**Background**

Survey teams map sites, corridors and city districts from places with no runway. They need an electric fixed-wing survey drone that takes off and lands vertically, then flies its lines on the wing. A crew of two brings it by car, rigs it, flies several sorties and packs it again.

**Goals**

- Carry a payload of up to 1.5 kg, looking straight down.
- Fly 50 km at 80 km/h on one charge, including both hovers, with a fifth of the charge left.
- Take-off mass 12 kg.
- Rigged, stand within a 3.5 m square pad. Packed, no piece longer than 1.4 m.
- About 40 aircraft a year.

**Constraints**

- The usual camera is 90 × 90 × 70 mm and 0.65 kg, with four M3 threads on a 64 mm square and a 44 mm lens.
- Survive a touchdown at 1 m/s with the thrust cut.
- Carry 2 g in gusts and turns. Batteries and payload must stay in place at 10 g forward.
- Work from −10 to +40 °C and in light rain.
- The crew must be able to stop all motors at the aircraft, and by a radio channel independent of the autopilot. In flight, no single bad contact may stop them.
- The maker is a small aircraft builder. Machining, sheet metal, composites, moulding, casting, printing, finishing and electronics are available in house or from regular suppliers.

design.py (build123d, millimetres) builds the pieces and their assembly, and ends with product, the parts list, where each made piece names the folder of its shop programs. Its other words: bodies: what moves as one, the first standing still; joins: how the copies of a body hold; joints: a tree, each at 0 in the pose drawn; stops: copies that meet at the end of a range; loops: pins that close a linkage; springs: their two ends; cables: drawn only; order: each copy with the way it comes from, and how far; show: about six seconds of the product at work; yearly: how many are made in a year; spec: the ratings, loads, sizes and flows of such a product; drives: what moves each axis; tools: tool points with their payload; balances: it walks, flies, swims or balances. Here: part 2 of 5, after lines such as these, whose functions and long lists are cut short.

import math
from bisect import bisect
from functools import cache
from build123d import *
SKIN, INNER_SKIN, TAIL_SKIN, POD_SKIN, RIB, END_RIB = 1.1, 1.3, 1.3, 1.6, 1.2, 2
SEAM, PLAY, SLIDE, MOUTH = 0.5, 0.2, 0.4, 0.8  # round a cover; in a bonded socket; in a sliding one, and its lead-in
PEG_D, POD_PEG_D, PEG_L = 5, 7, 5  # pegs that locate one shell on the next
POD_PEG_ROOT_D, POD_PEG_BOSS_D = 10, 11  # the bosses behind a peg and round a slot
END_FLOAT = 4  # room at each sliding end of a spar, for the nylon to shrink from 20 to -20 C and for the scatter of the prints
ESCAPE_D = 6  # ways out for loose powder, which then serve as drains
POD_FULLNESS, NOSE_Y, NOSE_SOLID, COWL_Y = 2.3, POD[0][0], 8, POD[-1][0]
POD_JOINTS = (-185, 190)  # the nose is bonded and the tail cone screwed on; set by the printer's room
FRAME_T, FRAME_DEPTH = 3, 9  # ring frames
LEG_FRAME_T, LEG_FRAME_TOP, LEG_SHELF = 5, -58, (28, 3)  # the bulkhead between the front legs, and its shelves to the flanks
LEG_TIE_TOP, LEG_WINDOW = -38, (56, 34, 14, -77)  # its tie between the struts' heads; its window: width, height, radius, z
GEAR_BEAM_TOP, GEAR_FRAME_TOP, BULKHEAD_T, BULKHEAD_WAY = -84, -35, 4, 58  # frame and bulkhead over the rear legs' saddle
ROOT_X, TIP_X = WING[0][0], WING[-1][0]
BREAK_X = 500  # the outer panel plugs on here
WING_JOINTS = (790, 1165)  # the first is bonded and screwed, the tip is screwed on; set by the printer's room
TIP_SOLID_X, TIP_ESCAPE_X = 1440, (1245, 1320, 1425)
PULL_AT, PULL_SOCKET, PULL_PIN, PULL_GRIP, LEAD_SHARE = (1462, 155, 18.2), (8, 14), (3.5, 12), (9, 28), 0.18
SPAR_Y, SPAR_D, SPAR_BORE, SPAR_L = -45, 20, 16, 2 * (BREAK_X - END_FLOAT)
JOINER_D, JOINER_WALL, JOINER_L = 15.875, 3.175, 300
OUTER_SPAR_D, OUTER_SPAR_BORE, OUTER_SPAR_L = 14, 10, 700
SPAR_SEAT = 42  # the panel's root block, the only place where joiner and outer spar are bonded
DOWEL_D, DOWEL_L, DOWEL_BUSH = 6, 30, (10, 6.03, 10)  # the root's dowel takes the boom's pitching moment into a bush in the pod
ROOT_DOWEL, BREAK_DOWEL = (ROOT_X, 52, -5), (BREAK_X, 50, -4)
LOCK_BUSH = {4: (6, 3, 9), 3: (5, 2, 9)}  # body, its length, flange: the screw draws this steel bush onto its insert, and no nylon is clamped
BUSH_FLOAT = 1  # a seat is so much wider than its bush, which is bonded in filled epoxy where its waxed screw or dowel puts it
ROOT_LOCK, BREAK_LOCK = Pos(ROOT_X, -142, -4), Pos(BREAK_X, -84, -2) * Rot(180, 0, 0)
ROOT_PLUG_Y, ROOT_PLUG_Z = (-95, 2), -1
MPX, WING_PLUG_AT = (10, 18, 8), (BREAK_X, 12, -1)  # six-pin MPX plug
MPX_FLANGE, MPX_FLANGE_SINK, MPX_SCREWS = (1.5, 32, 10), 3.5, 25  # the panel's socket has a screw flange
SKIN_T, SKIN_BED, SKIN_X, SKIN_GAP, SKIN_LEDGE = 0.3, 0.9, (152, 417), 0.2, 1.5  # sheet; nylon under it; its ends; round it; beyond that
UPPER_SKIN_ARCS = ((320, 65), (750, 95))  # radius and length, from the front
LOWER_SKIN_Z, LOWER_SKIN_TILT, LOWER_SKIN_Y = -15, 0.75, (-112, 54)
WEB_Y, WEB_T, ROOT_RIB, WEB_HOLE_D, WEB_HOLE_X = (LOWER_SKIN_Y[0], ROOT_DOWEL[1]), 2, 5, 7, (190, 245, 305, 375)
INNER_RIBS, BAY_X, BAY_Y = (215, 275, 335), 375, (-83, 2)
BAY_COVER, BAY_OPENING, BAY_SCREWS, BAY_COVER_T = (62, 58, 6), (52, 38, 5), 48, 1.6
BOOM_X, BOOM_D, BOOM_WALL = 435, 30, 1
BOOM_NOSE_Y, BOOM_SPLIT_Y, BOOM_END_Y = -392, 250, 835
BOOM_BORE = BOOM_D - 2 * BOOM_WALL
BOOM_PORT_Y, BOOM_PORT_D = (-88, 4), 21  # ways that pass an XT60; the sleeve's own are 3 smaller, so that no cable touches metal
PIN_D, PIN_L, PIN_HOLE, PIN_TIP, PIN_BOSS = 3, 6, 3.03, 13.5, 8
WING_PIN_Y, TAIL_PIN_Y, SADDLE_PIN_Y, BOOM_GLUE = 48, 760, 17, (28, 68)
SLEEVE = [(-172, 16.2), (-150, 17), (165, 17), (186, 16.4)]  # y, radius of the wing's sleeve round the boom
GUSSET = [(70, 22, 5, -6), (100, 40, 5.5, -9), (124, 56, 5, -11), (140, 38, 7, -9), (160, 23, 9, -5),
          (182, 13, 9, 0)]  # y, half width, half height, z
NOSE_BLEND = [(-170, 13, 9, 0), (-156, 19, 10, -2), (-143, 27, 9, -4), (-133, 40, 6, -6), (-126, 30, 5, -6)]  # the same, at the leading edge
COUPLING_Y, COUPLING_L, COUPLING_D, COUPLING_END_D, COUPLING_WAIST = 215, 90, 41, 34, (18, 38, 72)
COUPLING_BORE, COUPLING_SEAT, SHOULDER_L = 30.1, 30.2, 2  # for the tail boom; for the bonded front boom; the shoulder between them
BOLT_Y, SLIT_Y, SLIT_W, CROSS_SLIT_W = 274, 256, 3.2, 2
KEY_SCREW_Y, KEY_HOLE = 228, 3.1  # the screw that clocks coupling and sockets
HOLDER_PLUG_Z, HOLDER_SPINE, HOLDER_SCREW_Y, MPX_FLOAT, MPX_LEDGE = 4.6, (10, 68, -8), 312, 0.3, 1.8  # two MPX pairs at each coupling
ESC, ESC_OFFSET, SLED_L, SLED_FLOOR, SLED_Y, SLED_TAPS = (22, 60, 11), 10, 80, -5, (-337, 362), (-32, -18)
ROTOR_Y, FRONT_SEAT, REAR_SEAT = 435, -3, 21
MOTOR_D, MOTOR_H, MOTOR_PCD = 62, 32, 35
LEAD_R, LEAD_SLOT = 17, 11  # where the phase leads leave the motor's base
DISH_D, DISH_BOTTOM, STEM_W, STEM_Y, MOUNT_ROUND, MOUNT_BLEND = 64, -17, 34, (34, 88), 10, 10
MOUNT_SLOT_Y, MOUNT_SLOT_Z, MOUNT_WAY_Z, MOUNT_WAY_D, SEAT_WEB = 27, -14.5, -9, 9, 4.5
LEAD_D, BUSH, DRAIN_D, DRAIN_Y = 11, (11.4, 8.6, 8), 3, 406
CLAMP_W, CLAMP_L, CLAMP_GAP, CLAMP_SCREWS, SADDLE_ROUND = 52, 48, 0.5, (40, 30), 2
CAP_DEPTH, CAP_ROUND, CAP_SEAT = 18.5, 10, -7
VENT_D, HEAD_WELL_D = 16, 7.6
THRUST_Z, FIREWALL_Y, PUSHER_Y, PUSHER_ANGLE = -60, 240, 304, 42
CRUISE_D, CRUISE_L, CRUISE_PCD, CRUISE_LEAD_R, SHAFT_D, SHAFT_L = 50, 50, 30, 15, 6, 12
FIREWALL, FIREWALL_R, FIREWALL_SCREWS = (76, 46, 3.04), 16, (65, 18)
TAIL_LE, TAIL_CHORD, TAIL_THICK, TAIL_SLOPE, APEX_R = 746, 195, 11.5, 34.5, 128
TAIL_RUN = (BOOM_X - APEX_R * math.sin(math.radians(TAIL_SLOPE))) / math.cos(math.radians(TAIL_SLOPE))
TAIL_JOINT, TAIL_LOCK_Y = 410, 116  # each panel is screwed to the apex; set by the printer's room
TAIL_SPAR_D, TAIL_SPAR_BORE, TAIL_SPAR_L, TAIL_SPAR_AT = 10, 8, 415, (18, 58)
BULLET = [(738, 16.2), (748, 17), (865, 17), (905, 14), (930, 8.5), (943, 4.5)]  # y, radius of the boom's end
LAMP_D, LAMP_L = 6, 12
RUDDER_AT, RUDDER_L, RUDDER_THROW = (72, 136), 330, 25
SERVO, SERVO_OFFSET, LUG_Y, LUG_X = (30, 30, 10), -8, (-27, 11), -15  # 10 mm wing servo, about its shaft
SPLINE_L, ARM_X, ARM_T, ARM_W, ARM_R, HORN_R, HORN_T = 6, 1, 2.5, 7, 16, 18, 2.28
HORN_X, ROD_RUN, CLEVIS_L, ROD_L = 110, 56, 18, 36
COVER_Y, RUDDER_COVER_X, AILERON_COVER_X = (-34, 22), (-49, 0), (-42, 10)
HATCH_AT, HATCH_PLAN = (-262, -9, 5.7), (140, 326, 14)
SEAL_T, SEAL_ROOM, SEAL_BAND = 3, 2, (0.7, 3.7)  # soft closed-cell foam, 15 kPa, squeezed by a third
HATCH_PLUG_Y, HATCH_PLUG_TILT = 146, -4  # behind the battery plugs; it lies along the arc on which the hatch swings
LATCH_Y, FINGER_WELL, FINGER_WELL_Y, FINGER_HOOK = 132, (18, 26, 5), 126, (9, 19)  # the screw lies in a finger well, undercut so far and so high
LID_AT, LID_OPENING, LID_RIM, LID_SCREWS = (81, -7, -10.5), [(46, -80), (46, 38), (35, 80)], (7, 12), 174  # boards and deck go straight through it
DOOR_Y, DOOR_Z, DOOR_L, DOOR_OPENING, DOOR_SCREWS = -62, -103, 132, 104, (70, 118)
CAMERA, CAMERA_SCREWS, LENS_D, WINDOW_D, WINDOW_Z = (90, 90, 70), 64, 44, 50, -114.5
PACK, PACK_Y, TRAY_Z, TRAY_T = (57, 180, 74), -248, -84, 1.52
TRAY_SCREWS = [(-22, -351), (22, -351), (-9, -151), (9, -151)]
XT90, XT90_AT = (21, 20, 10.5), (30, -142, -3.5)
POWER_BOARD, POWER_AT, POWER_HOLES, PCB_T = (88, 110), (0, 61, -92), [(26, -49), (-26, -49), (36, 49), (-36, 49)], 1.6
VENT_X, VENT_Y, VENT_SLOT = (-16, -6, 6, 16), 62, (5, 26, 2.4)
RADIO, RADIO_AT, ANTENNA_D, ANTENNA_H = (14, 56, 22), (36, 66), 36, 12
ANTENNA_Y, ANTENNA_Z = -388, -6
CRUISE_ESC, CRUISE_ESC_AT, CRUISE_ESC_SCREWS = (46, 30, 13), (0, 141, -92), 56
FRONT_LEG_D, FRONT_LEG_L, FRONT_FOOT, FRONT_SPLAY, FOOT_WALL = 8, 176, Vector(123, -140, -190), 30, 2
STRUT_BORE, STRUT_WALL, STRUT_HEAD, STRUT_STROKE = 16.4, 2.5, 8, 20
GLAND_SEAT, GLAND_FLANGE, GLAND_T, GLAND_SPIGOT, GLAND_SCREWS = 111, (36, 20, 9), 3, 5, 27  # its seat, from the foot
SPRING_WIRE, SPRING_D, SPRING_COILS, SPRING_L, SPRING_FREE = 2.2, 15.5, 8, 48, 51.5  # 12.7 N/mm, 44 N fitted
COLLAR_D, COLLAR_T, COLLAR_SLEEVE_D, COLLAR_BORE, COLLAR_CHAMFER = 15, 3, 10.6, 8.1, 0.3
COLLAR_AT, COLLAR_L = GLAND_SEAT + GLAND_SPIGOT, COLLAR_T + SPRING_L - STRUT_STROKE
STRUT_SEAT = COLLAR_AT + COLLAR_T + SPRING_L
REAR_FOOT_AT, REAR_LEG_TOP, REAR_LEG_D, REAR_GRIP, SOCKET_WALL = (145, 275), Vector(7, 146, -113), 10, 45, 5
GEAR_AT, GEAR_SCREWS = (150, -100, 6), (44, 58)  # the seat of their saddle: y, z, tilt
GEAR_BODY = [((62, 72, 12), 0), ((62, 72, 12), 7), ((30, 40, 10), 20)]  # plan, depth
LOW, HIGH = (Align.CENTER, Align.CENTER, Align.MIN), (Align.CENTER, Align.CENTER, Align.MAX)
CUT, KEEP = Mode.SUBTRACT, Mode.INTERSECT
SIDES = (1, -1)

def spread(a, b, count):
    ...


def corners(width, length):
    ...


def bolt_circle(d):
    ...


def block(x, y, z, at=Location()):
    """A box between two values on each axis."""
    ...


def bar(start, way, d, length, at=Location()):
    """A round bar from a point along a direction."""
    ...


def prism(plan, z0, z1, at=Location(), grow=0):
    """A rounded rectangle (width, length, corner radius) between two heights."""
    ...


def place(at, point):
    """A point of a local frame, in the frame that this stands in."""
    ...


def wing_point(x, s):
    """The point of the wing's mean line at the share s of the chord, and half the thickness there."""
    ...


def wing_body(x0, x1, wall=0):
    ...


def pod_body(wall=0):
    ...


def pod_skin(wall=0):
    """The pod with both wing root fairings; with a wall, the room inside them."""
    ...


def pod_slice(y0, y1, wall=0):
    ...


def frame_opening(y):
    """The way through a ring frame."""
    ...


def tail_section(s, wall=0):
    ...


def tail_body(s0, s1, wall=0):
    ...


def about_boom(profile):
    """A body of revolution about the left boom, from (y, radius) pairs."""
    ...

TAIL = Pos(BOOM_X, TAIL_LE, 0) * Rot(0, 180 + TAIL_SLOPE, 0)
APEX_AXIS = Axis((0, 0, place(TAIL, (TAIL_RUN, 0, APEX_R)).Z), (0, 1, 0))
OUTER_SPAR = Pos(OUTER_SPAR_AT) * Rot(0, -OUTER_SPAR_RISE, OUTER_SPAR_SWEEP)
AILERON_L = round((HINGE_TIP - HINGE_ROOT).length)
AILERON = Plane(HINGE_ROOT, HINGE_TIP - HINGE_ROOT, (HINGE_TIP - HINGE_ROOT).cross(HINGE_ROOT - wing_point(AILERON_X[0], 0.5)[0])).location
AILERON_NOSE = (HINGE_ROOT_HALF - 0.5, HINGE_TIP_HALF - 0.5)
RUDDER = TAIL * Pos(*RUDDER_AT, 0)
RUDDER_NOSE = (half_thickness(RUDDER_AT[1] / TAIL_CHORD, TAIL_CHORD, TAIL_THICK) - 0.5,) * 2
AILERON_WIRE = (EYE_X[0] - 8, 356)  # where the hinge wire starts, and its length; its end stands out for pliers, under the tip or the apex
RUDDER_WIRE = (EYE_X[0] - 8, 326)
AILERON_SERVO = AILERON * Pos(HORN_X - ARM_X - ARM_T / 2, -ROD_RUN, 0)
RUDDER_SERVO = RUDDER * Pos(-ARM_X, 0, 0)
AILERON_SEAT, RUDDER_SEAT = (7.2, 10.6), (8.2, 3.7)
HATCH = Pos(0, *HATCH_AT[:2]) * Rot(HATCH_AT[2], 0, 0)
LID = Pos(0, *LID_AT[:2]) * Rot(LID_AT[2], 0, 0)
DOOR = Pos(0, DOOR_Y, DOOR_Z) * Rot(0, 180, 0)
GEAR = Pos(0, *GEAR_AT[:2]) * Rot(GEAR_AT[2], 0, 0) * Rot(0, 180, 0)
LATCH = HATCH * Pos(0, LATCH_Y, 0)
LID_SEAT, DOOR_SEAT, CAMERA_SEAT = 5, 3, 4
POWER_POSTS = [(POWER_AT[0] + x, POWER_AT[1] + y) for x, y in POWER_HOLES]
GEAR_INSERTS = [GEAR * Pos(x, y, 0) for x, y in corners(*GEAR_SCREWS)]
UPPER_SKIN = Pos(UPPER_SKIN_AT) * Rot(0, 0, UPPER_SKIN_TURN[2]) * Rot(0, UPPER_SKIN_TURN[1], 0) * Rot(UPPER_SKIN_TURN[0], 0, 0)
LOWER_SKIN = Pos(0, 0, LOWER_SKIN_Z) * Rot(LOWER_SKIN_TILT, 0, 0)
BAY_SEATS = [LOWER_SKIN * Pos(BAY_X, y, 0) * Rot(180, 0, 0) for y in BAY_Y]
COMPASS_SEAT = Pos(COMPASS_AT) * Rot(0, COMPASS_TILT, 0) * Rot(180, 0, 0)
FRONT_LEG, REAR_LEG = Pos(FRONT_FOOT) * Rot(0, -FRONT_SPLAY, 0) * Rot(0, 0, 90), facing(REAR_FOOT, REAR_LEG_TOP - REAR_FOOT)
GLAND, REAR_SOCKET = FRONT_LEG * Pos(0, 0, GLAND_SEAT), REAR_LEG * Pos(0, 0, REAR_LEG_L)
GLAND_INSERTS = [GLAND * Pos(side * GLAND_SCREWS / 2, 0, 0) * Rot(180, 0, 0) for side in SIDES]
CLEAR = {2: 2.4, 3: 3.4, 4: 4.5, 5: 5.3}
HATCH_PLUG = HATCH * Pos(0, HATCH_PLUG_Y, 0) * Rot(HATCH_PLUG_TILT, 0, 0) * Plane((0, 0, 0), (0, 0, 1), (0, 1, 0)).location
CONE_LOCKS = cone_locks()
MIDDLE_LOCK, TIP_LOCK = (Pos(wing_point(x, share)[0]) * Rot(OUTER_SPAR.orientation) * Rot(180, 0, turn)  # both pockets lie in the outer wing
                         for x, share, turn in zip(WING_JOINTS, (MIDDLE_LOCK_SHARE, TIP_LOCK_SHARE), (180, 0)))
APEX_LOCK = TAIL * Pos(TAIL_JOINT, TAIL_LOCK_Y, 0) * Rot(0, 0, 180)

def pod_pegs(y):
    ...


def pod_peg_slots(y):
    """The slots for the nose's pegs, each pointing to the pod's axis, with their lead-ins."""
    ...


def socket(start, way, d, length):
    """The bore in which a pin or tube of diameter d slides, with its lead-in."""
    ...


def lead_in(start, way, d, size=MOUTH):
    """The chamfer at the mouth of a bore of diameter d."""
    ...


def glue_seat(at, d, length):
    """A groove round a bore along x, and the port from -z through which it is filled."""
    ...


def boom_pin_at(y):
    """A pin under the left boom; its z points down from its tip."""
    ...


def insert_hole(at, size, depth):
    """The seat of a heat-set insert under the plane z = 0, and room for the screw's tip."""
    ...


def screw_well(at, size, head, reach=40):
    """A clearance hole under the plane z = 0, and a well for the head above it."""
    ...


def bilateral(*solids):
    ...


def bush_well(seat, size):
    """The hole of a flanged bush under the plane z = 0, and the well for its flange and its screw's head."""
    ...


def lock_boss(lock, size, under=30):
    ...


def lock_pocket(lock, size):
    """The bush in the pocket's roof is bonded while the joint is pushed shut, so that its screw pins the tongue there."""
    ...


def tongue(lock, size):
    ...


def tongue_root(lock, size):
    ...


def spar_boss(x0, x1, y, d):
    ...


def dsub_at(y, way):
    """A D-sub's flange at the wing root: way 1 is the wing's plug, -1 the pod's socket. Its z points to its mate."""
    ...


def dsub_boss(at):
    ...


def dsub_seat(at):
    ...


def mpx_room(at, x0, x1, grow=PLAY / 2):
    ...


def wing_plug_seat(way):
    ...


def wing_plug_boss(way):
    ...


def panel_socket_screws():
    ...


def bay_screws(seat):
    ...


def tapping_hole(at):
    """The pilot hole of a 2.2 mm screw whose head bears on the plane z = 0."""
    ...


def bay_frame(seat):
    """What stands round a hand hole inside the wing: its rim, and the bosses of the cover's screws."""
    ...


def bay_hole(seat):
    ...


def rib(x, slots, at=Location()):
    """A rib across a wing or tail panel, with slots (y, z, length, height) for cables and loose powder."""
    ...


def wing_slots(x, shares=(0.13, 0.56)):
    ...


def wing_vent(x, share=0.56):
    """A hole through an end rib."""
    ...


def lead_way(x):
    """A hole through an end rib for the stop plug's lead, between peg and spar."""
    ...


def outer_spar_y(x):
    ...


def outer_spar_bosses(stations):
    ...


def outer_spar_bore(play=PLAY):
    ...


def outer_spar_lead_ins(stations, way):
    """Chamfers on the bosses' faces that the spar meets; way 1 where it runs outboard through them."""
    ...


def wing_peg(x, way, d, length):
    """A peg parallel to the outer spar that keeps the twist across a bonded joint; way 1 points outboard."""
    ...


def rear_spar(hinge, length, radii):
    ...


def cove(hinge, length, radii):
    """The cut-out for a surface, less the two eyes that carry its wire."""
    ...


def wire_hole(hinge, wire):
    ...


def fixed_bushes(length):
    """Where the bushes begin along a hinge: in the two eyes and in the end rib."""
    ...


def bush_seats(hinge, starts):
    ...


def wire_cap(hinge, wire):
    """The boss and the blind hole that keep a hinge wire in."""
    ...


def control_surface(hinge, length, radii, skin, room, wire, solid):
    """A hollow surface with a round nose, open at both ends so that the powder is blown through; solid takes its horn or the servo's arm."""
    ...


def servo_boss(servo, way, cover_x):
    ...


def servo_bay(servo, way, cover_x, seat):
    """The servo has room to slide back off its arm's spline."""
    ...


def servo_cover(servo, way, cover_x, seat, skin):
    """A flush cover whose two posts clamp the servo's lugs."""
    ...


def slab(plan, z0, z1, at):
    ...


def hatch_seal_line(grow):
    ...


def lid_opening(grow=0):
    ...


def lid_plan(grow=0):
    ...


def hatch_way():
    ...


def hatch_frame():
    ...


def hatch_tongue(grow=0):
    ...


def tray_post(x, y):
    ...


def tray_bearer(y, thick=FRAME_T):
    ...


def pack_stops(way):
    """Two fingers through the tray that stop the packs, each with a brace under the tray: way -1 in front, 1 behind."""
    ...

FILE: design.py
def make_pod_centre():
    fore, aft = POD_JOINTS
    plugs = [dsub_at(y, -1) for y in ROOT_PLUG_Y]
    lid_inserts = [LID * Pos(0, side * LID_SCREWS / 2, 0) for side in SIDES]
    door_inserts = [DOOR * Pos(x, y, 0) for x, y in corners(*DOOR_SCREWS)]
    deck_posts = [Pos(x, y, POWER_AT[2]) for x, y in POWER_POSTS] + [Pos(CRUISE_ESC_AT) * Pos(side * CRUISE_ESC_SCREWS / 2, 0, 0) for side in SIDES]
    bridge_y, leg_y, gear_y = XT90_AT[1] + 2, FRONT_FOOT.Y, GEAR_INSERTS[1].position.Y
    leg_frame, gear_frame = ((y - LEG_FRAME_T / 2, y + LEG_FRAME_T / 2) for y in (leg_y, gear_y))
    dowel_y, head = ROOT_DOWEL[1], place(FRONT_LEG, (0, 0, STRUT_SEAT))
    dowel_web = block((60, 160), (dowel_y - WEB_T / 2, dowel_y + WEB_T / 2), (-60, 60)) - frame_opening(dowel_y)
    leg_window = prism(LEG_WINDOW[:3], -LEG_FRAME_T, LEG_FRAME_T, Pos(0, leg_y, LEG_WINDOW[3]) * Rot(90, 0, 0))
    peg_bosses = [bar((x, y - 1, z), (0, 1, 0), POD_PEG_BOSS_D, PEG_L + FRAME_T) for x, y, z in pod_pegs(fore)]
    with BuildPart() as room:
        add(pod_slice(fore + FRAME_T, aft - BULKHEAD_T, POD_SKIN))
        add(block((-160, 160), (SPAR_Y - FRAME_T / 2, SPAR_Y + FRAME_T / 2), (-130, 60)) - frame_opening(SPAR_Y), mode=CUT)
        add([hatch_frame(), slab(lid_plan(POD_SKIN), -2, 60, LID),
             block((-110, 110), (-DOOR_L / 2 - POD_SKIN, DOOR_L / 2 + POD_SKIN), (-2.5, 30), DOOR)], mode=CUT)
        add([block((-46, 46), (bridge_y, bridge_y + 17), (XT90_AT[2] - 7.5, 6)), mpx_room(HATCH_PLUG, -MPX[0] - 2, 0, 2)], mode=CUT)
        add(bilateral(spar_boss(92, 104, SPAR_Y, SPAR_D), spar_boss(ROOT_X - 14, ROOT_X, SPAR_Y, SPAR_D), lock_boss(ROOT_LOCK, 4),
                      *map(dsub_boss, plugs), block((-18, 0), (-9, 9), (-20, 20), Pos(ROOT_DOWEL)), dowel_web), mode=CUT)
        add([tray_bearer(fore + 14), *pack_stops(1), *(tray_post(x, y) for x, y in TRAY_SCREWS[2:])], mode=CUT)
        add([bar((0, 0, 0), (0, 0, -1), 9, 30, at) for at in deck_posts], mode=CUT)
        add([lock_boss(at, 3, 2) for at in CONE_LOCKS], mode=CUT)
        add([bar((0, 0, 0), (0, 0, -1), 9, 7.5, at) for at in lid_inserts + door_inserts], mode=CUT)
        add([block((-110, 110), leg_frame, (-130, LEG_FRAME_TOP)) - leg_window,
             block((-head.X, head.X), leg_frame, (LEG_FRAME_TOP - 1, LEG_TIE_TOP))], mode=CUT)
        add(bilateral(bar((0, 0, STRUT_SEAT + STRUT_HEAD), (0, 0, -1), STRUT_BORE + 2 * STRUT_WALL, 80, FRONT_LEG),
                      prism(GLAND_FLANGE, -12, 7, GLAND, SEAM + POD_SKIN),
                      block((head.X + 8, 110), (0, LEG_SHELF[0]), (-LEG_SHELF[1], 0), Pos(0, leg_y, LEG_FRAME_TOP - 1))), mode=CUT)
        add(block((-110, 110), gear_frame, (-130, GEAR_FRAME_TOP)) - frame_opening(gear_y), mode=CUT)
        add([block((-110, 110), gear_frame, (-130, GEAR_BEAM_TOP)), prism(GEAR_BODY[0][0], -2.5, 30, GEAR, SEAM + POD_SKIN),
             *(bar((0, 0, 0), (0, 0, -1), 11, 9.5, at) for at in GEAR_INSERTS),
             block((-36, 36), (GEAR_SCREWS[1] / 2, GEAR_SCREWS[1]), (-7, 0), GEAR)], mode=CUT)
        add(prism((2 * VENT_X[-1] + 14, VENT_SLOT[1] + 10, 4), -130, -108, Pos(0, VENT_Y, 0)), mode=CUT)
        add(peg_bosses, mode=CUT)
    with BuildPart() as p:
        add(pod_slice(fore, aft))
        add(room.part, mode=CUT)
        add([frame_opening(fore) - [block((-110, 110), (-200, 200), (-2, 60), HATCH), *peg_bosses],
             bar((0, aft - BULKHEAD_T - 1, THRUST_Z + 2), (0, 1, 0), BULKHEAD_WAY, 10)], mode=CUT)
        add([prism(HATCH_PLAN, 0, 70, HATCH), hatch_way()], mode=CUT)
        add([mpx_room(HATCH_PLUG, -MPX[0], 2), mpx_room(HATCH_PLUG, -MPX[0] - 3, 0, -1)], mode=CUT)
        add([slab(lid_plan(), 0, 70, LID), slab(lid_opening(), -2.5, 1, LID)], mode=CUT)
        add([block((-110, 110), (-DOOR_L / 2, DOOR_L / 2), (0, 30), DOOR), prism((DOOR_OPENING, DOOR_OPENING, 6), -12, 1, DOOR)], mode=CUT)
        add(bilateral(*socket((ROOT_X, SPAR_Y, 0), (-1, 0, 0), SPAR_D, ROOT_X - 10)), mode=CUT)
        add(bilateral(*lock_pocket(ROOT_LOCK, 4), *(cut for at in plugs for cut in dsub_seat(at)),
                      bar(ROOT_DOWEL, (-1, 0, 0), DOWEL_BUSH[0] + BUSH_FLOAT, DOWEL_BUSH[2]),
                      bar(ROOT_DOWEL, (-1, 0, 0), DOWEL_D + BUSH_FLOAT, DOWEL_L / 2 + 0.5),
                      block((-XT90[0] / 2 - 0.1, XT90[0] / 2 + 0.1), (-5, 25), (-XT90[2] / 2 - 0.1, XT90[2] / 2 + 0.1), Pos(XT90_AT))), mode=CUT)
        add([insert_hole(at, 3, 6) for at in deck_posts + lid_inserts + door_inserts + [Pos(x, y, TRAY_Z - TRAY_T) for x, y in TRAY_SCREWS[2:]]],
            mode=CUT)
        add([prism(GEAR_BODY[0][0], 0, 30, GEAR, SEAM), *(insert_hole(at, 4, 7.5) for at in (LATCH, *GEAR_INSERTS))], mode=CUT)
        add(bilateral(prism(GLAND_FLANGE, -15, 0, GLAND, SEAM), bar((0, 0, STRUT_SEAT), (0, 0, -1), STRUT_BORE, 70, FRONT_LEG),
                      *(cut.moved(FRONT_LEG) for cut in socket((0, 0, STRUT_SEAT), (0, 0, 1), FRONT_LEG_D, STRUT_HEAD + 4)),
                      *(insert_hole(at, 3, 6) for at in GLAND_INSERTS)), mode=CUT)
        add(pod_peg_slots(fore), mode=CUT)
        add([cut for at in CONE_LOCKS for cut in lock_pocket(at, 3)], mode=CUT)
        add([prism(VENT_SLOT, -125, -106, Pos(x, VENT_Y, 0)) for x in VENT_X], mode=CUT)  # cooling air inlets
    return p.part


def make_leg_gland():
    """The front leg's lower bearing, and the stop against which the spring pushes its collar."""
    with BuildPart() as p:
        with BuildSketch():
            RectangleRounded(*GLAND_FLANGE)
            with GridLocations(GLAND_SCREWS, 1, 2, 1):
                Circle(CLEAR[3] / 2, mode=CUT)
        extrude(amount=-GLAND_T)
        Cylinder((STRUT_BORE - SLIDE) / 2, GLAND_SPIGOT, align=LOW)
        chamfer(p.edges().sort_by(Axis.Z)[-1], 0.5)
        Hole((FRONT_LEG_D + SLIDE) / 2)
    return p.part


def make_leg_collar():
    with BuildPart() as p:
        Cylinder(COLLAR_D / 2, COLLAR_T, align=LOW)
        Cylinder(COLLAR_SLEEVE_D / 2, COLLAR_L, align=LOW)
        chamfer(p.edges().sort_by(Axis.Z)[-1], COLLAR_CHAMFER)
        Hole(COLLAR_BORE / 2)
    return p.part


def make_leg_spring():
    return tube(SPRING_D, SPRING_D - 2 * SPRING_WIRE, SPRING_L)


def make_gear_saddle():
    """Carries both rear legs, and is changed with them."""
    with BuildPart() as p:
        for plan, depth in GEAR_BODY:
            with BuildSketch(Plane(GEAR).offset(depth)):
                RectangleRounded(*plan)
        loft(ruled=True)
        add(bilateral(bar((0, 0, 0), (0, 0, -1), REAR_LEG_D + 2 * SOCKET_WALL, REAR_GRIP, REAR_SOCKET)))
        add(bilateral(bar((0, 0, 0), (0, 0, -1), REAR_LEG_D + PLAY, REAR_GRIP + 1, REAR_SOCKET),
                      lead_in((0, 0, -REAR_GRIP), (0, 0, 1), REAR_LEG_D + PLAY).moved(REAR_SOCKET)), mode=CUT)
        add([cut for at in GEAR_INSERTS for cut in bush_well(at * Pos(0, 0, LOCK_BUSH[4][1]), 4)], mode=CUT)
    return p.part


def make_tail_cone():
    joint = POD_JOINTS[1]
    inserts = [Pos(x, FIREWALL_Y, THRUST_Z + z) * Rot(90, 0, 0) for x, z in corners(*FIREWALL_SCREWS)]
    with BuildPart() as room:
        add(pod_slice(joint + FRAME_T, COWL_Y + 2, POD_SKIN))
        add(block((-60, 60), (FIREWALL_Y, FIREWALL_Y + FRAME_T), (-110, 0)) - bar((0, FIREWALL_Y - 1, THRUST_Z), (0, 1, 0), CRUISE_D + 8, 6),
            mode=CUT)
        add([block((-4, 12), (-4, 4), (-7.5, 0), at) if at.position.X > 0 else block((-12, 4), (-4, 4), (-7.5, 0), at) for at in inserts], mode=CUT)
    with BuildPart() as p:
        add(pod_slice(joint, COWL_Y + 1))
        add(room.part, mode=CUT)
        add(frame_opening(joint), mode=CUT)
        add([insert_hole(at, 3, 6) for at in inserts], mode=CUT)
        add([block((0, 6), (-7, 7), (-3, 4.5), at) for at in CONE_LOCKS])
        add([tongue(at, 3) for at in CONE_LOCKS])
    return p.part


def finger_well(wall):
    """The well round the hatch's screw, with the undercut at its front by which a finger lifts the hatch; with a wall, its outside."""
    (width, length, radius), (reach, top), floor = FINGER_WELL, FINGER_HOOK, LOCK_BUSH[4][1]
    return [prism(FINGER_WELL, floor - wall, 40, HATCH * Pos(0, FINGER_WELL_Y, 0), wall),
            prism((width, length + reach, radius), floor - wall, 40 if wall else top, HATCH * Pos(0, FINGER_WELL_Y - reach / 2, 0), wall)]


def make_battery_hatch():
    with BuildPart() as room:
        add(prism(HATCH_PLAN, SEAL_ROOM + POD_SKIN, 70, HATCH, -SEAM - POD_SKIN))
        add(pod_body(POD_SKIN), mode=KEEP)
        add([finger_well(POD_SKIN)[1], mpx_room(HATCH_PLUG, 0, MPX[0] - 1, 2),
             bar((0, ANTENNA_Y, ANTENNA_Z), (0, 0, 1), ANTENNA_D - 8, 30)], mode=CUT)
    with BuildPart() as p:
        add(prism(HATCH_PLAN, SEAM, 70, HATCH, -SEAM))
        add(pod_skin(), mode=KEEP)
        add(room.part, mode=CUT)
        add([hatch_way(), slab(hatch_seal_line(SEAL_BAND[1] + SEAM), 0, SEAL_ROOM, HATCH)], mode=CUT)
        add([hatch_tongue(), finger_well(POD_SKIN)[1] & block((-20, 20), (0, HATCH_PLUG_Y), (0, 6), HATCH), bar((0, 0, 0), (0, 0, 1), 11, 2, LATCH)])
        add([mpx_room(HATCH_PLUG, -1, MPX[0]), *finger_well(0), bar((0, 0, -1), (0, 0, 1), LOCK_BUSH[4][0] + BUSH_FLOAT, 6, LATCH)], mode=CUT)
    return p.part


def seal(opening):
    with BuildPart() as p:
        with BuildSketch():
            add(opening(SEAL_BAND[1]))
            add(opening(SEAL_BAND[0]), mode=CUT)
        extrude(amount=SEAL_T)
    return p.part


def make_hatch_seal():
    return seal(hatch_seal_line)


def make_lid_seal():
    return seal(lid_opening)


def make_avionics_lid():
    screws = [LID * Pos(0, side * LID_SCREWS / 2, LID_SEAT) for side in SIDES]
    with BuildPart() as room:
        add(slab(lid_plan(-SEAM - POD_SKIN), SEAL_ROOM + POD_SKIN, 70, LID))
        add(pod_body(POD_SKIN), mode=KEEP)
        add([block((-5, 5), (-7, 7), (-10, 30), at) for at in screws], mode=CUT)
    with BuildPart() as p:
        add(slab(lid_plan(-SEAM), 0, 70, LID))
        add(pod_skin(), mode=KEEP)
        add(room.part, mode=CUT)
        add([slab(lid_opening(), -1, SEAL_ROOM + POD_SKIN + 0.5, LID), slab(lid_opening(SEAL_BAND[1] + SEAM), -1, SEAL_ROOM, LID)], mode=CUT)
        add([cut for at in screws for cut in screw_well(at, 3, 6.4)], mode=CUT)
    return p.part


def make_camera_door():
    screws = [DOOR * Pos(x, y, DOOR_SEAT) for x, y in corners(*DOOR_SCREWS)] + [DOOR * Pos(x, y, CAMERA_SEAT)
        for x, y in corners(CAMERA_SCREWS, CAMERA_SCREWS)]
    with BuildPart() as room:
        add(block((-110, 110), (-DOOR_L / 2 + SEAM + POD_SKIN, DOOR_L / 2 - SEAM - POD_SKIN), (-1, 30), DOOR))
        add(pod_body(POD_SKIN), mode=KEEP)
        add([bar((0, 0, -10), (0, 0, 1), 10, 40, at) for at in screws] + [bar((0, 0, -2), (0, 0, 1), WINDOW_D + 5, 30, DOOR)], mode=CUT)
        add([block((x - 1, x + 1), (-DOOR_L, DOOR_L), (-2, 30), DOOR) for x in (-CAMERA_SCREWS / 2, CAMERA_SCREWS / 2)], mode=CUT)
    with BuildPart() as p:
        add(block((-110, 110), (-DOOR_L / 2 + SEAM, DOOR_L / 2 - SEAM), (0, 30), DOOR))
        add(pod_body(), mode=KEEP)
        add(room.part, mode=CUT)
        add([cut for at in screws for cut in screw_well(at, 3, 6.4)], mode=CUT)
        add([bar((0, 0, -1), (0, 0, 1), LENS_D + 1, 30, DOOR), bar((0, DOOR_Y, WINDOW_Z + 1.5), (0, 0, -1), WINDOW_D + PLAY, 10)], mode=CUT)
    return p.part


# ---------------------------------------------------------------- wing

def boom_blend(rows):
    return Solid.make_loft([Wire([Edge.make_ellipse(half, high, Plane((BOOM_X, y, z), (1, 0, 0), (0, 1, 0)))]) for y, half, high, z in rows])


def upper_layer(low, high, grow=0):
    """What lies under the upper skin's plan, grown all round, between two heights over its outer face."""
    with BuildPart() as p:
        with BuildSketch(Plane.YZ):
            with BuildLine():
                ends = []
                for height in (low, high):
                    lead = grow / UPPER_SKIN_ARCS[0][0]
                    centre, angle = Vector(0, -UPPER_SKIN_ARCS[0][0]), 90 + math.degrees(lead)
                    arcs = []
                    for k, (radius, length) in enumerate(UPPER_SKIN_ARCS):
                        centre += Vector(UPPER_SKIN_ARCS[max(k - 1, 0)][0] - radius, 0).rotate(Axis.Z, angle)
                        turn = math.degrees((length + grow) / radius)
                        arcs.append(CenterArc(centre, radius + height, angle, -turn))
                        angle -= turn
                    ends.append((arcs[0] @ 0, arcs[-1] @ 1))
                for below, above in zip(*ends):
                    Line(below, above)
            make_face()
        extrude(amount=SKIN_X[1] - SKIN_X[0], both=True)
        add(block((SKIN_X[0] - grow, SKIN_X[1] + grow), (-200, 200), (-60, 60), UPPER_SKIN.inverse()), mode=KEEP)
    return p.part.solid()


def lower_layer(low, high, grow=0):
    """The same for the lower skin, whose front edge lies on the front web."""
    return block((SKIN_X[0] - grow, SKIN_X[1] + grow), (LOWER_SKIN_Y[0] - min(grow, SKIN_GAP), LOWER_SKIN_Y[1] + grow), (-low, -high), LOWER_SKIN)


def under_skins(low, high, grow):
    return [upper_layer(low, high, grow).moved(UPPER_SKIN), lower_layer(low, high, grow)]


def make_upper_skin_left():
    with BuildPart() as p:
        add(upper_layer(-SKIN_T, 0))
    return p.part


def make_lower_skin():
    with BuildPart() as p:
        with BuildSketch():
            with Locations((SKIN_X[0], LOWER_SKIN_Y[0])):
                Rectangle(SKIN_X[1] - SKIN_X[0], LOWER_SKIN_Y[1] - LOWER_SKIN_Y[0], align=Align.MIN)
            with Locations([(BAY_X, y) for y in BAY_Y]):
                RectangleRounded(*BAY_OPENING, mode=CUT)
                with GridLocations(1, BAY_SCREWS, 1, 2):
                    Circle(CLEAR[3] / 2, mode=CUT)
        extrude(amount=SKIN_T)
    return p.part


def box_web(y):
    """A web of the torsion box, with ways out for the powder ahead of it or behind it."""
    with BuildPart() as p:
        add(block((ROOT_X, BOOM_X), (y - WEB_T / 2, y + WEB_T / 2), (-30, 30)))
        add([bar((x, y - WEB_T, ROOT_DOWEL[2]), (0, 1, 0), WEB_HOLE_D, 2 * WEB_T) for x in WEB_HOLE_X], mode=CUT)
    return p.part


@cache
def make_inner_wing_left():
    plugs = [dsub_at(y, 1) for y in ROOT_PLUG_Y]
    flange_x, flange_y, flange_z = MPX_FLANGE
    with BuildPart() as room:
        add(wing_body(ROOT_X + END_RIB, BREAK_X - END_RIB, INNER_SKIN))
        add(under_skins(-5, -SKIN_T - SKIN_BED, SKIN_LEDGE))
        add(under_skins(-SKIN_T - SKIN_BED, 5, SKIN_LEDGE), mode=CUT)
        add([*map(box_web, WEB_Y), block((ROOT_X, ROOT_X + ROOT_RIB), (WEB_Y[0] - 8, WEB_Y[1] + 8), (-30, 30))], mode=CUT)
        add([rib(x, [(y, ROOT_PLUG_Z - 2, 36, 18) for y in ROOT_PLUG_Y]) for x in INNER_RIBS], mode=CUT)
        add([spar_boss(x - 6, x + 6, SPAR_Y, SPAR_D) for x in (ROOT_X + 6, *INNER_RIBS)], mode=CUT)
        add(spar_boss(BOOM_X - 26, BREAK_X, SPAR_Y, SPAR_D), mode=CUT)
        add([*map(dsub_boss, plugs), lock_boss(BREAK_LOCK, 4), tongue_root(ROOT_LOCK, 4),
             block((-MPX[0] - 3, 0), (-flange_y / 2 - 2, flange_y / 2 + 2), (-flange_z / 2 - 2, flange_z / 2 + 2), Pos(WING_PLUG_AT)),
             block((0, 17), (-5, 5), (-20, 20), Pos(ROOT_DOWEL)), block((-17, 0), (-5, 5), (-20, 20), Pos(BREAK_DOWEL))], mode=CUT)
        add([bar((0, 0, 0), (0, 0, -1), 6, 9.5, at) for seat in BAY_SEATS for at in bay_screws(seat)], mode=CUT)
    with BuildPart() as p:
        add(wing_body(ROOT_X, BREAK_X))
        add(under_skins(-5, -SKIN_T, SKIN_GAP))
        add(under_skins(-SKIN_T, 5, SKIN_GAP), mode=CUT)
        add(room.part, mode=CUT)
        add(about_boom(SLEEVE))
        add([boom_blend(GUSSET), boom_blend(NOSE_BLEND)])
        add([tongue(ROOT_LOCK, 4), bar((0, 0, 0), (0, 0, 1), PIN_BOSS, PIN_L, boom_pin_at(WING_PIN_Y))])
        add([bar((BOOM_X, SLEEVE[0][0] - 1, 0), (0, 1, 0), BOOM_D + PLAY, 400), lead_in((BOOM_X, SLEEVE[0][0], 0), (0, 1, 0), BOOM_D + PLAY, 0.4)],
            mode=CUT)
        add([bar((0, 0, 0), (0, 0, 1), PIN_D + 0.1, PIN_L, boom_pin_at(WING_PIN_Y)),
             *(cut for y in BOOM_GLUE for cut in glue_seat(Pos(BOOM_X, y, 0) * Rot(0, 0, 90), BOOM_D + PLAY, 12))], mode=CUT)
        add([*socket((ROOT_X, SPAR_Y, 0), (1, 0, 0), SPAR_D, BREAK_X),
             *(bar((BOOM_X - 20, y, 0), (1, 0, 0), BOOM_PORT_D - 3, 40) for y in BOOM_PORT_Y)], mode=CUT)
        add([*(cut for at in plugs for cut in dsub_seat(at)), *lock_pocket(BREAK_LOCK, 4),
             bar(ROOT_DOWEL, (1, 0, 0), DOWEL_D + PLAY, DOWEL_L / 2), *socket(BREAK_DOWEL, (-1, 0, 0), DOWEL_D, DOWEL_L / 2 + 0.5)], mode=CUT)
        add([mpx_room(Pos(WING_PLUG_AT), 0, -MPX[0] - 4, 0.3), *map(tapping_hole, panel_socket_screws()),
             block((-MPX_FLANGE_SINK - flange_x, 1), (-flange_y / 2 - 0.3, flange_y / 2 + 0.3), (-flange_z / 2 - 0.3, flange_z / 2 + 0.3),
                   Pos(WING_PLUG_AT))], mode=CUT)
        add([cut for seat in BAY_SEATS for cut in bay_hole(seat)[1:]], mode=CUT)
    return p.part


def make_wing_cover():
    with BuildPart() as p:
        with BuildSketch():
            RectangleRounded(*BAY_COVER)
            with GridLocations(1, BAY_SCREWS, 1, 2):
                Circle(CLEAR[2] / 2, mode=CUT)
        extrude(amount=BAY_COVER_T)
        chamfer(p.faces().sort_by(Axis.Z)[-1].outer_wire().edges(), 0.8)
    return p.part

def middle_wing(*bays):
    end = WING_JOINTS[0]
    joiner_end = BREAK_X + JOINER_L / 2
    ribs = (BREAK_X + 72, joiner_end - 8, end - 72)
    bosses = (ribs[0], ribs[2], end - 5)
    with BuildPart() as room:
        add(wing_body(BREAK_X + END_RIB, end - END_RIB, SKIN))
        add([rib(x, wing_slots(x, (0.11, 0.56))) for x in ribs], mode=CUT)
        add([block(span, (SPAR_Y - JOINER_D / 2 - 2.5, outer_spar_y(sum(span) / 2) + OUTER_SPAR_D / 2 + 4), (-40, 40))
             for span in ((BREAK_X, BREAK_X + SPAR_SEAT), (ribs[1] - 10, ribs[1] + 10))], mode=CUT)
        add([spar_boss(ribs[0] - 4, ribs[0] + 4, SPAR_Y, JOINER_D), *outer_spar_bosses(bosses)], mode=CUT)
        add([wing_plug_boss(1), block((0, 17), (-5, 5), (-20, 20), Pos(BREAK_DOWEL))], mode=CUT)
        add([tongue_root(BREAK_LOCK, 4), tongue_root(MIDDLE_LOCK, 3), *(solid for seat in bays for solid in bay_frame(seat))], mode=CUT)
    with BuildPart() as p:
        add(wing_body(BREAK_X, end))
        add(room.part, mode=CUT)
        add([tongue(BREAK_LOCK, 4), tongue(MIDDLE_LOCK, 3), wing_peg(end, 1, PEG_D, PEG_L)])
        add([outer_spar_bore(), bar((BREAK_X - 1, SPAR_Y, 0), (1, 0, 0), JOINER_D + PLAY, JOINER_L / 2 + 1)], mode=CUT)
        add([*outer_spar_lead_ins((*bosses, ribs[1] + 5, BREAK_X + SPAR_SEAT - 5), -1),
             *(lead_in((x, SPAR_Y, 0), (1, 0, 0), JOINER_D + PLAY) for x in (BREAK_X, ribs[0] - 4, ribs[1] - 10))], mode=CUT)
        add([*glue_seat(OUTER_SPAR * Pos(14, 0, 0), OUTER_SPAR_D + PLAY, 16),
             *glue_seat(Pos(BREAK_X + SPAR_SEAT / 2, SPAR_Y, 0), JOINER_D + PLAY, 16)], mode=CUT)
        add([wing_plug_seat(1), bar(BREAK_DOWEL, (1, 0, 0), DOWEL_D + PLAY, DOWEL_L / 2), wing_vent(end), lead_way(end),
             *(cut for seat in bays for cut in bay_hole(seat))], mode=CUT)
    return p.part


def make_middle_wing_left():
    return middle_wing(COMPASS_SEAT)


@cache
def make_outer_wing_left():
    start, end = WING_JOINTS
    ribs = (start + 45, *spread(start, end, 6)[2:-1])
    bosses = (start + 5, *ribs, end - 5)
    with BuildPart() as room:
        add(wing_body(start + END_RIB, end - END_RIB, SKIN))
        add([rib(x, wing_slots(x)) for x in ribs], mode=CUT)
        add([*outer_spar_bosses(bosses), lock_boss(MIDDLE_LOCK, 3)], mode=CUT)
        add([rear_spar(AILERON, AILERON_L, AILERON_NOSE), servo_boss(AILERON_SERVO, -1, AILERON_COVER_X), lock_boss(TIP_LOCK, 3)], mode=CUT)
    with BuildPart() as p:
        add(wing_body(start, end))
        add(room.part, mode=CUT)
        add(cove(AILERON, AILERON_L, AILERON_NOSE), mode=CUT)
        add([*servo_bay(AILERON_SERVO, -1, AILERON_COVER_X, AILERON_SEAT), block((0.3, 7), (-12, 0), (-15, 4), AILERON_SERVO)], mode=CUT)
        add([outer_spar_bore(), wire_hole(AILERON, AILERON_WIRE), wing_vent(start), wing_vent(end), lead_way(start), lead_way(end), *lock_pocket(TIP_LOCK, 3),
             wing_peg(start, 1, PEG_D + PLAY, PEG_L + 1), wing_peg(end, -1, PEG_D + SLIDE, PEG_L + 1),
             bar((AILERON_COVER_X[0] - 4, -SERVO_OFFSET, 0), (1, 0, 0), 8, 8, AILERON_SERVO)], mode=CUT)
        add([*outer_spar_lead_ins(bosses, 1), *bush_seats(AILERON, fixed_bushes(AILERON_L)), *lock_pocket(MIDDLE_LOCK, 3)], mode=CUT)
    return p.part


@cache
def make_wing_tip_left():
    start = WING_JOINTS[1]
    ribs = (start + 42, start + 115, start + 190)
    cap, cap_hole = wire_cap(AILERON, AILERON_WIRE)
    with BuildPart() as room:
        add(wing_body(start + END_RIB, TIP_SOLID_X, SKIN + 0.1))
        add([rib(x, wing_slots(x)) for x in ribs], mode=CUT)
        add([*outer_spar_bosses((start + 5,)), spar_boss(ribs[0] - 9, ribs[0] + END_FLOAT + 4, outer_spar_y(ribs[0]), OUTER_SPAR_D + 1)], mode=CUT)
        add([cap, tongue_root(TIP_LOCK, 3)], mode=CUT)
    with BuildPart() as p:
        add(wing_body(start, TIP_X))
        add(room.part, mode=CUT)
        add([outer_spar_bore(SLIDE), wing_vent(start), lead_way(start), cap_hole], mode=CUT)
        add([bar(wing_point(x, 0.4)[0], (0, 0, -1), ESCAPE_D, 20) for x in TIP_ESCAPE_X], mode=CUT)
        add([wing_peg(start, -1, PEG_D, PEG_L), tongue(TIP_LOCK, 3)])
    return p.part


HORN_FOOT = (2, 16, -2)  # the part of the horn that is bonded in the aileron: from y, to y, up to z


@cache
def make_aileron_left():
    start, end = WING_JOINTS
    boss = block((HORN_X - 3.5, HORN_X + 3.5), (-10, HORN_FOOT[1] + 2), (-30, 30), AILERON)
    with BuildPart() as p:
        add(control_surface(AILERON, AILERON_L, AILERON_NOSE, wing_body(start, end), wing_body(start + END_RIB, end - END_RIB, SKIN), AILERON_WIRE,
                            boss))
        add(block((HORN_X - HORN_T / 2 - 0.1, HORN_X + HORN_T / 2 + 0.1), (HORN_FOOT[0] - 0.1, HORN_FOOT[1] + 0.1), (-20, HORN_FOOT[2]), AILERON),
            mode=CUT)
    return p.part


@cache
def make_aileron_cover_left():
    with BuildPart() as p:
        add(servo_cover(AILERON_SERVO, -1, AILERON_COVER_X, AILERON_SEAT, wing_body(*WING_JOINTS)))
        add(block((ARM_X - 2.5, ARM_X + ARM_T + 2.5), (-10.5, 10.5), (-20, 0), AILERON_SERVO), mode=CUT)
    return p.part


# ---------------------------------------------------------------- tail

def tail_spar_boss(s0, s1):
    return block((s0, s1), (TAIL_SPAR_AT[1] - TAIL_SPAR_D / 2 - 2, TAIL_SPAR_AT[1] + TAIL_SPAR_D / 2 + 2), (-20, 20), TAIL)


TAIL_SLOTS, TAIL_VENT_Y, TAIL_VENT_D = [(26, 0, 22, 9), (96, 0, 34, 10)], (26, 88), 11


@cache
def make_tail_panel_left():
    ribs = spread(RUDDER_AT[0] + 10, TAIL_JOINT, 5)[:-1]
    lead_y = RUDDER_AT[1] + SERVO_OFFSET
    with BuildPart() as room:
        add(tail_body(BOOM_D / 2 + 4, TAIL_JOINT - END_RIB, TAIL_SKIN))
        add([rib(s, TAIL_SLOTS, TAIL) for s in ribs], mode=CUT)
        add([tail_spar_boss(0, 42), *(tail_spar_boss(s - 4, s + 4) for s in (*ribs, TAIL_JOINT - 4))], mode=CUT)
        add([block((0, TAIL_JOINT), (TAIL_SPAR_AT[1] - RIB / 2, TAIL_SPAR_AT[1] + RIB / 2), (-20, 20), TAIL),  # the spar's web and sleeve
             bar((0, TAIL_SPAR_AT[1], 0), (1, 0, 0), TAIL_SPAR_D + PLAY + 2 * SKIN, TAIL_JOINT, TAIL)], mode=CUT)
        add([rear_spar(RUDDER, RUDDER_L, RUDDER_NOSE), tongue_root(APEX_LOCK, 3),
             servo_boss(RUDDER_SERVO, 1, RUDDER_COVER_X) + block((-60, 0), (0, 70), (-30, 30), RUDDER_SERVO)], mode=CUT)
    with BuildPart() as p:
        add(tail_body(0, TAIL_JOINT))
        add(room.part, mode=CUT)
        add([about_boom(BULLET), bar((0, 0, 0), (0, 0, 1), PIN_BOSS, PIN_L, boom_pin_at(TAIL_PIN_Y))])
        add(about_boom([(BULLET[0][0] - 1, (BOOM_D + PLAY) / 2), (BOOM_END_Y, (BOOM_D + PLAY) / 2), (BOOM_END_Y, BOOM_BORE / 2), (880, BOOM_BORE / 2),
                        (905, 12), (924, 6)]), mode=CUT)
        add(cove(RUDDER, RUDDER_L, RUDDER_NOSE), mode=CUT)
        add(servo_bay(RUDDER_SERVO, 1, RUDDER_COVER_X, RUDDER_SEAT), mode=CUT)
        add([bar((*TAIL_SPAR_AT, 0), (1, 0, 0), TAIL_SPAR_D + PLAY, TAIL_SPAR_L, TAIL), wire_hole(RUDDER, RUDDER_WIRE),
             bar((5, lead_y, 0), (1, 0, 0), 9, 22, TAIL), bar((BOOM_X, BULLET[-1][0] + 1, 0), (0, -1, 0), LAMP_D + PLAY, 22),
             *(bar((TAIL_JOINT - 4, y, 0), (1, 0, 0), TAIL_VENT_D, 5, TAIL) for y in TAIL_VENT_Y)], mode=CUT)
        add([bar((0, TAIL_SPAR_AT[1], 0), (1, 0, 0), ESCAPE_D, TAIL_SPAR_AT[0] + 1, TAIL),  # the sleeve is blown through from the boom's socket
             *glue_seat(TAIL * Pos(TAIL_SPAR_AT[0] + 12, TAIL_SPAR_AT[1], 0) * Rot(180, 0, 0), TAIL_SPAR_D + PLAY, 12),
             lead_in((TAIL_JOINT, TAIL_SPAR_AT[1], 0), (-1, 0, 0), TAIL_SPAR_D + PLAY).moved(TAIL), *bush_seats(RUDDER, fixed_bushes(RUDDER_L)),
             lead_in((BOOM_X, BULLET[0][0], 0), (0, 1, 0), BOOM_D + PLAY, 0.4),
             bar((0, 0, 0), (0, 0, 1), PIN_D + 0.1, PIN_L, boom_pin_at(TAIL_PIN_Y))], mode=CUT)
        add(tongue(APEX_LOCK, 3))
    return p.part


def make_tail_apex():
    def arch(start, wall):
        crown = Solid.revolve(tail_section(TAIL_RUN, wall).moved(TAIL), -2 * TAIL_SLOPE, APEX_AXIS)
        return [crown, *bilateral(tail_body(start, TAIL_RUN, wall))]

    cap, cap_hole = wire_cap(RUDDER, RUDDER_WIRE)
    spar = socket((TAIL_JOINT, TAIL_SPAR_AT[1], 0), (1, 0, 0), TAIL_SPAR_D, TAIL_SPAR_AT[0] + TAIL_SPAR_L + END_FLOAT - TAIL_JOINT)
    with BuildPart() as room:
        add(arch(TAIL_JOINT + END_RIB, TAIL_SKIN))
        add(bilateral(tail_spar_boss(TAIL_JOINT, TAIL_RUN - 0.5), lock_boss(APEX_LOCK, 3), cap), mode=CUT)
    with BuildPart() as p:
        add(arch(TAIL_JOINT, 0))
        add(room.part, mode=CUT)
        add(bilateral(*(cut.moved(TAIL) for cut in spar), *lock_pocket(APEX_LOCK, 3), cap_hole,
                      bar((TAIL_JOINT - 1, TAIL_VENT_Y[1], 0), (1, 0, 0), TAIL_VENT_D, 5, TAIL)), mode=CUT)
    return p.part


@cache
def make_ruddervator_left():
    boss = block((0, 7), (-10, ARM_R + 7), (-30, 30), RUDDER)
    with BuildPart() as p:
        add(control_surface(RUDDER, RUDDER_L, RUDDER_NOSE, tail_body(0, TAIL_JOINT), tail_body(0, TAIL_JOINT, SKIN), RUDDER_WIRE, boss))
        add([block((-1, ARM_T + 0.1), (-10, ARM_R), (-ARM_W / 2 - 0.1, ARM_W / 2 + 0.1), RUDDER),
             bar((-1, ARM_R, 0), (1, 0, 0), ARM_W + PLAY, ARM_T + 1.1, RUDDER)], mode=CUT)
    return p.part


@cache
def make_tail_cover_left():
    return servo_cover(RUDDER_SERVO, 1, RUDDER_COVER_X, RUDDER_SEAT, tail_body(0, TAIL_JOINT))


def make_inner_wing_right():
    return mirror(make_inner_wing_left(), Plane.YZ)


def make_middle_wing_right():
    return mirror(middle_wing(), Plane.YZ)


def make_upper_skin_right():
    return mirror(make_upper_skin_left(), Plane.YZ)


def make_outer_wing_right():
    return mirror(make_outer_wing_left(), Plane.YZ)


def make_wing_tip_right():
    """Its outer front corner is cut back, so that a hand can close round the stop plug."""
    x, y, z = PULL_AT
    socket_d, socket_l = PULL_SOCKET
    reach = x - TIP_SOLID_X
    with BuildPart() as p:
        add(make_wing_tip_left())
        add(bar((x + 1, y, z), (-1, 0, 0), socket_d + 6, reach + 4))
        add(block((x, TIP_X + 10), (y - 60, y + 8), (-50, 80)), mode=CUT)
        add([bar(PULL_AT, (-1, 0, 0), socket_d + PLAY, socket_l), bar(PULL_AT, (-1, 0, 0), 4, reach + 8)], mode=CUT)
    return mirror(p.part, Plane.YZ)


def make_aileron_right():
    return mirror(make_aileron_left(), Plane.YZ)


def make_aileron_cover_right():
    return mirror(make_aileron_cover_left(), Plane.YZ)


def make_tail_panel_right():
    return mirror(make_tail_panel_left(), Plane.YZ)


def make_ruddervator_right():
    return mirror(make_ruddervator_left(), Plane.YZ)


def make_tail_cover_right():
    return mirror(make_tail_cover_left(), Plane.YZ)


# ---------------------------------------------------------------- booms and motor mounts

ALONG_Y = Rot(-90, 0, 0)  # turns a piece's z aft
BOOM_CROSS_HOLES = [(SPAR_Y, SPAR_D + 1.5), *((y, BOOM_PORT_D) for y in BOOM_PORT_Y)]  # y, diameter
FRONT_SLED_SCREWS, REAR_SLED_SCREWS = ([y + way * tap for tap in SLED_TAPS] for y, way in zip(SLED_Y, SIDES))  # the front pair holds the mount too
SOCKET_Y = BOOM_NOSE_Y + ROTOR_Y
FRONT_BOOM_END, TAIL_BOOM_START = BOOM_SPLIT_Y - SHOULDER_L / 2, BOOM_SPLIT_Y + SHOULDER_L / 2


def make_front_boom():
    with BuildPart() as p:
        with BuildSketch(Plane.XZ.offset(-FRONT_BOOM_END)):
            Circle(BOOM_D / 2)
            Circle(BOOM_BORE / 2, mode=CUT)
        extrude(amount=FRONT_BOOM_END - BOOM_NOSE_Y)
        for y, d in BOOM_CROSS_HOLES:
            with Locations(Plane.YZ.shift_origin((0, y, 0))):
                Hole(d / 2)
        add([bar((0, y, 0), (0, 0, -1), CLEAR[4], BOOM_D) for y in FRONT_SLED_SCREWS], mode=CUT)
        add([bar((0, WING_PIN_Y, 0), (0, 0, -1), PIN_HOLE, BOOM_D), bar((0, KEY_SCREW_Y, 0), (0, 0, -1), KEY_HOLE, BOOM_D)], mode=CUT)
    return p.part


def make_tail_boom():
    with BuildPart() as p:
        with BuildSketch(Plane.XZ.offset(-BOOM_END_Y)):
            Circle(BOOM_D / 2)
            Circle(BOOM_BORE / 2, mode=CUT)
        extrude(amount=BOOM_END_Y - TAIL_BOOM_START)
        with Locations(Plane.YZ.shift_origin((0, BOLT_Y, 0))):
            Hole(BOOM_BOLT_HOLE / 2)
        add([bar((0, y, 0), (0, 0, -1), CLEAR[4], BOOM_D) for y in REAR_SLED_SCREWS] + [bar((0, DRAIN_Y, 0), (0, 0, -1), DRAIN_D, BOOM_D)], mode=CUT)
        add([bar((0, HOLDER_SCREW_Y, 0), (0, 0, -1), CLEAR[3], BOOM_D), bar((0, ROTOR_Y - LEAD_R, 0), (0, 0, 1), LEAD_D, BOOM_D)], mode=CUT)
        add([bar((0, TAIL_PIN_Y, 0), (0, 0, -1), PIN_HOLE, BOOM_D), bar((0, ROTOR_Y + SADDLE_PIN_Y, 0), (0, 0, 1), PIN_HOLE, BOOM_D)], mode=CUT)
    return p.part


COUPLING = [(COUPLING_END_D / 2, 0), (COUPLING_END_D / 2, COUPLING_WAIST[0]), (COUPLING_D / 2, COUPLING_WAIST[1]),
            (COUPLING_D / 2, COUPLING_WAIST[2]), (COUPLING_END_D / 2, COUPLING_L)]
LEAD_IN, BOLT_HOLE, BOOM_BOLT_HOLE, BOLT_SINK = 0.5, 4.2, 4.8, 9.6  # the tail boom's holes leave the bolt 0.4 each way


def make_coupling():
    bore, seat = COUPLING_BORE / 2, COUPLING_SEAT / 2
    z0, z1 = FRONT_BOOM_END - COUPLING_Y, TAIL_BOOM_START - COUPLING_Y
    with BuildPart() as p:
        with BuildSketch(Plane.XZ):
            Polygon(*COUPLING, (bore + LEAD_IN, COUPLING_L), (bore, COUPLING_L - LEAD_IN), (bore, z1), (BOOM_BORE / 2, z1), (BOOM_BORE / 2, z0),
                    (seat, z0), (seat, LEAD_IN), (seat + LEAD_IN, 0), align=None)
        revolve(axis=Axis.Z)
        with Locations(Plane((COUPLING_D / 2, 0, BOLT_Y - COUPLING_Y), z_dir=(1, 0, 0))):
            CounterSinkHole(BOLT_HOLE / 2, BOLT_SINK / 2, COUPLING_D / 2, 90)
            Hole(2)  # M4 in the far wall
        with BuildSketch(Plane.XZ):
            with Locations((0, SLIT_Y - SLIT_W / 2 - COUPLING_Y + COUPLING_L / 2)):
                SlotOverall(COUPLING_L, SLIT_W, rotation=90)
            with Locations((0, SLIT_Y - COUPLING_Y)):
                Rectangle(2 * COUPLING_D, CROSS_SLIT_W)
        extrude(amount=-COUPLING_D, mode=CUT)
        add(bar((0, 0, KEY_SCREW_Y - COUPLING_Y), (0, 1, 0), KEY_HOLE, COUPLING_D), mode=CUT)
    return p.part


def mount_outline(end):
    with BuildSketch() as s:
        Circle(DISH_D / 2)
        Rectangle(STEM_W, end, align=(Align.CENTER, Align.MIN))
        fillet(s.vertices().filter_by(lambda v: 1 < v.Y < DISH_D / 2), MOUNT_BLEND)
    return s.sketch


def make_front_mount():
    top, beyond = STEM_W / 2, STEM_Y[1] + 5
    with BuildPart() as p:
        with BuildSketch(Plane.XY.offset(DISH_BOTTOM)):
            add(mount_outline(beyond))
        extrude(amount=top - DISH_BOTTOM)
        fillet(p.edges().group_by(Axis.Z)[0].filter_by(lambda e: e.center().Y < beyond - 1), MOUNT_ROUND)
        add([block((-40, 40), (-40, STEM_Y[0]), (FRONT_SEAT, 30)), block((-40, 40), (STEM_Y[1], 100), (-30, 30))], mode=CUT)
        fillet(p.edges().group_by(Axis.Z)[-1].filter_by(Axis.Y), MOUNT_ROUND)
        add([bar((0, SOCKET_Y, 0), (0, 1, 0), COUPLING_BORE, 50), bar((0, MOUNT_SLOT_Y, MOUNT_WAY_Z), (0, 1, 0), MOUNT_WAY_D, 20)], mode=CUT)
        with BuildSketch(Plane.XY.offset(MOUNT_SLOT_Z)):
            with Locations((0, (LEAD_R + MOUNT_SLOT_Y) / 2)):
                SlotCenterToCenter(MOUNT_SLOT_Y - LEAD_R, LEAD_SLOT, rotation=90)
        extrude(amount=FRONT_SEAT - MOUNT_SLOT_Z, mode=CUT)
        with Locations(Plane((0, 0, DISH_BOTTOM), z_dir=(0, 0, -1))):
            Hole(VENT_D / 2)
            with Locations(bolt_circle(MOTOR_PCD)):
                CounterBoreHole(CLEAR[4] / 2, HEAD_WELL_D / 2, FRONT_SEAT - SEAT_WEB - DISH_BOTTOM)
        add([bar((0, ROTOR_Y + y, 0), (0, 0, -1), CLEAR[4], STEM_W) for y in FRONT_SLED_SCREWS], mode=CUT)
        add([bar((0, SOCKET_Y, MOUNT_WAY_Z), (0, -1, 0), LEAD_D, BUSH[2]), bar((0, LEAD_R, 0), (0, 0, -1), DRAIN_D, STEM_W)], mode=CUT)
        add(Solid.make_cone(COUPLING_BORE / 2 + LEAD_IN, COUPLING_BORE / 2 - LEAD_IN, 2 * LEAD_IN, Plane.XZ.offset(-STEM_Y[1])), mode=CUT)
    return p.part


def saddle_section():
    with BuildSketch() as s:
        with Locations((0, CLAMP_GAP)):
            Rectangle(CLAMP_W, REAR_SEAT - CLAMP_GAP, align=(Align.CENTER, Align.MIN))
        fillet(s.vertices().group_by(Axis.Y)[-1], SADDLE_ROUND)
        Circle(BOOM_D / 2, mode=CUT)
    return s.sketch


def cap_section():
    with BuildSketch() as s:
        with Locations((0, -CLAMP_GAP)):
            Rectangle(CLAMP_W, CAP_DEPTH - CLAMP_GAP, align=(Align.CENTER, Align.MAX))
        fillet(s.vertices().group_by(Axis.Y)[0], CAP_ROUND)
        Circle(BOOM_D / 2, mode=CUT)
    return s.sketch


def make_rear_saddle():
    with BuildPart() as p:
        with BuildSketch(Plane.XZ):
            add(saddle_section())
        extrude(amount=CLAMP_L / 2, both=True)
        with Locations(Plane((0, 0, CLAMP_GAP), z_dir=(0, 0, -1))):
            Hole(VENT_D / 2)
            with Locations(bolt_circle(MOTOR_PCD)):
                CounterBoreHole(CLEAR[4] / 2, HEAD_WELL_D / 2, REAR_SEAT - SEAT_WEB - CLAMP_GAP)
            with Locations(corners(*CLAMP_SCREWS)):
                Hole(2)  # M4
        with Locations((0, -LEAD_R, 0)):
            Hole(LEAD_D / 2)
        with Locations((0, SADDLE_PIN_Y, 0)):
            Hole(PIN_HOLE / 2)
    return p.part


def make_rear_cap():
    with BuildPart() as p:
        with BuildSketch(Plane.XZ):
            add(cap_section())
        extrude(amount=CLAMP_L / 2, both=True)
        with Locations(Plane((0, 0, -CAP_DEPTH), z_dir=(0, 0, -1))):
            with Locations(corners(*CLAMP_SCREWS)):
                CounterBoreHole(CLEAR[4] / 2, HEAD_WELL_D / 2, CAP_SEAT + CAP_DEPTH)
    return p.part


SLED_D, SLED_CHAMFER = BOOM_BORE - SLIDE, 0.5
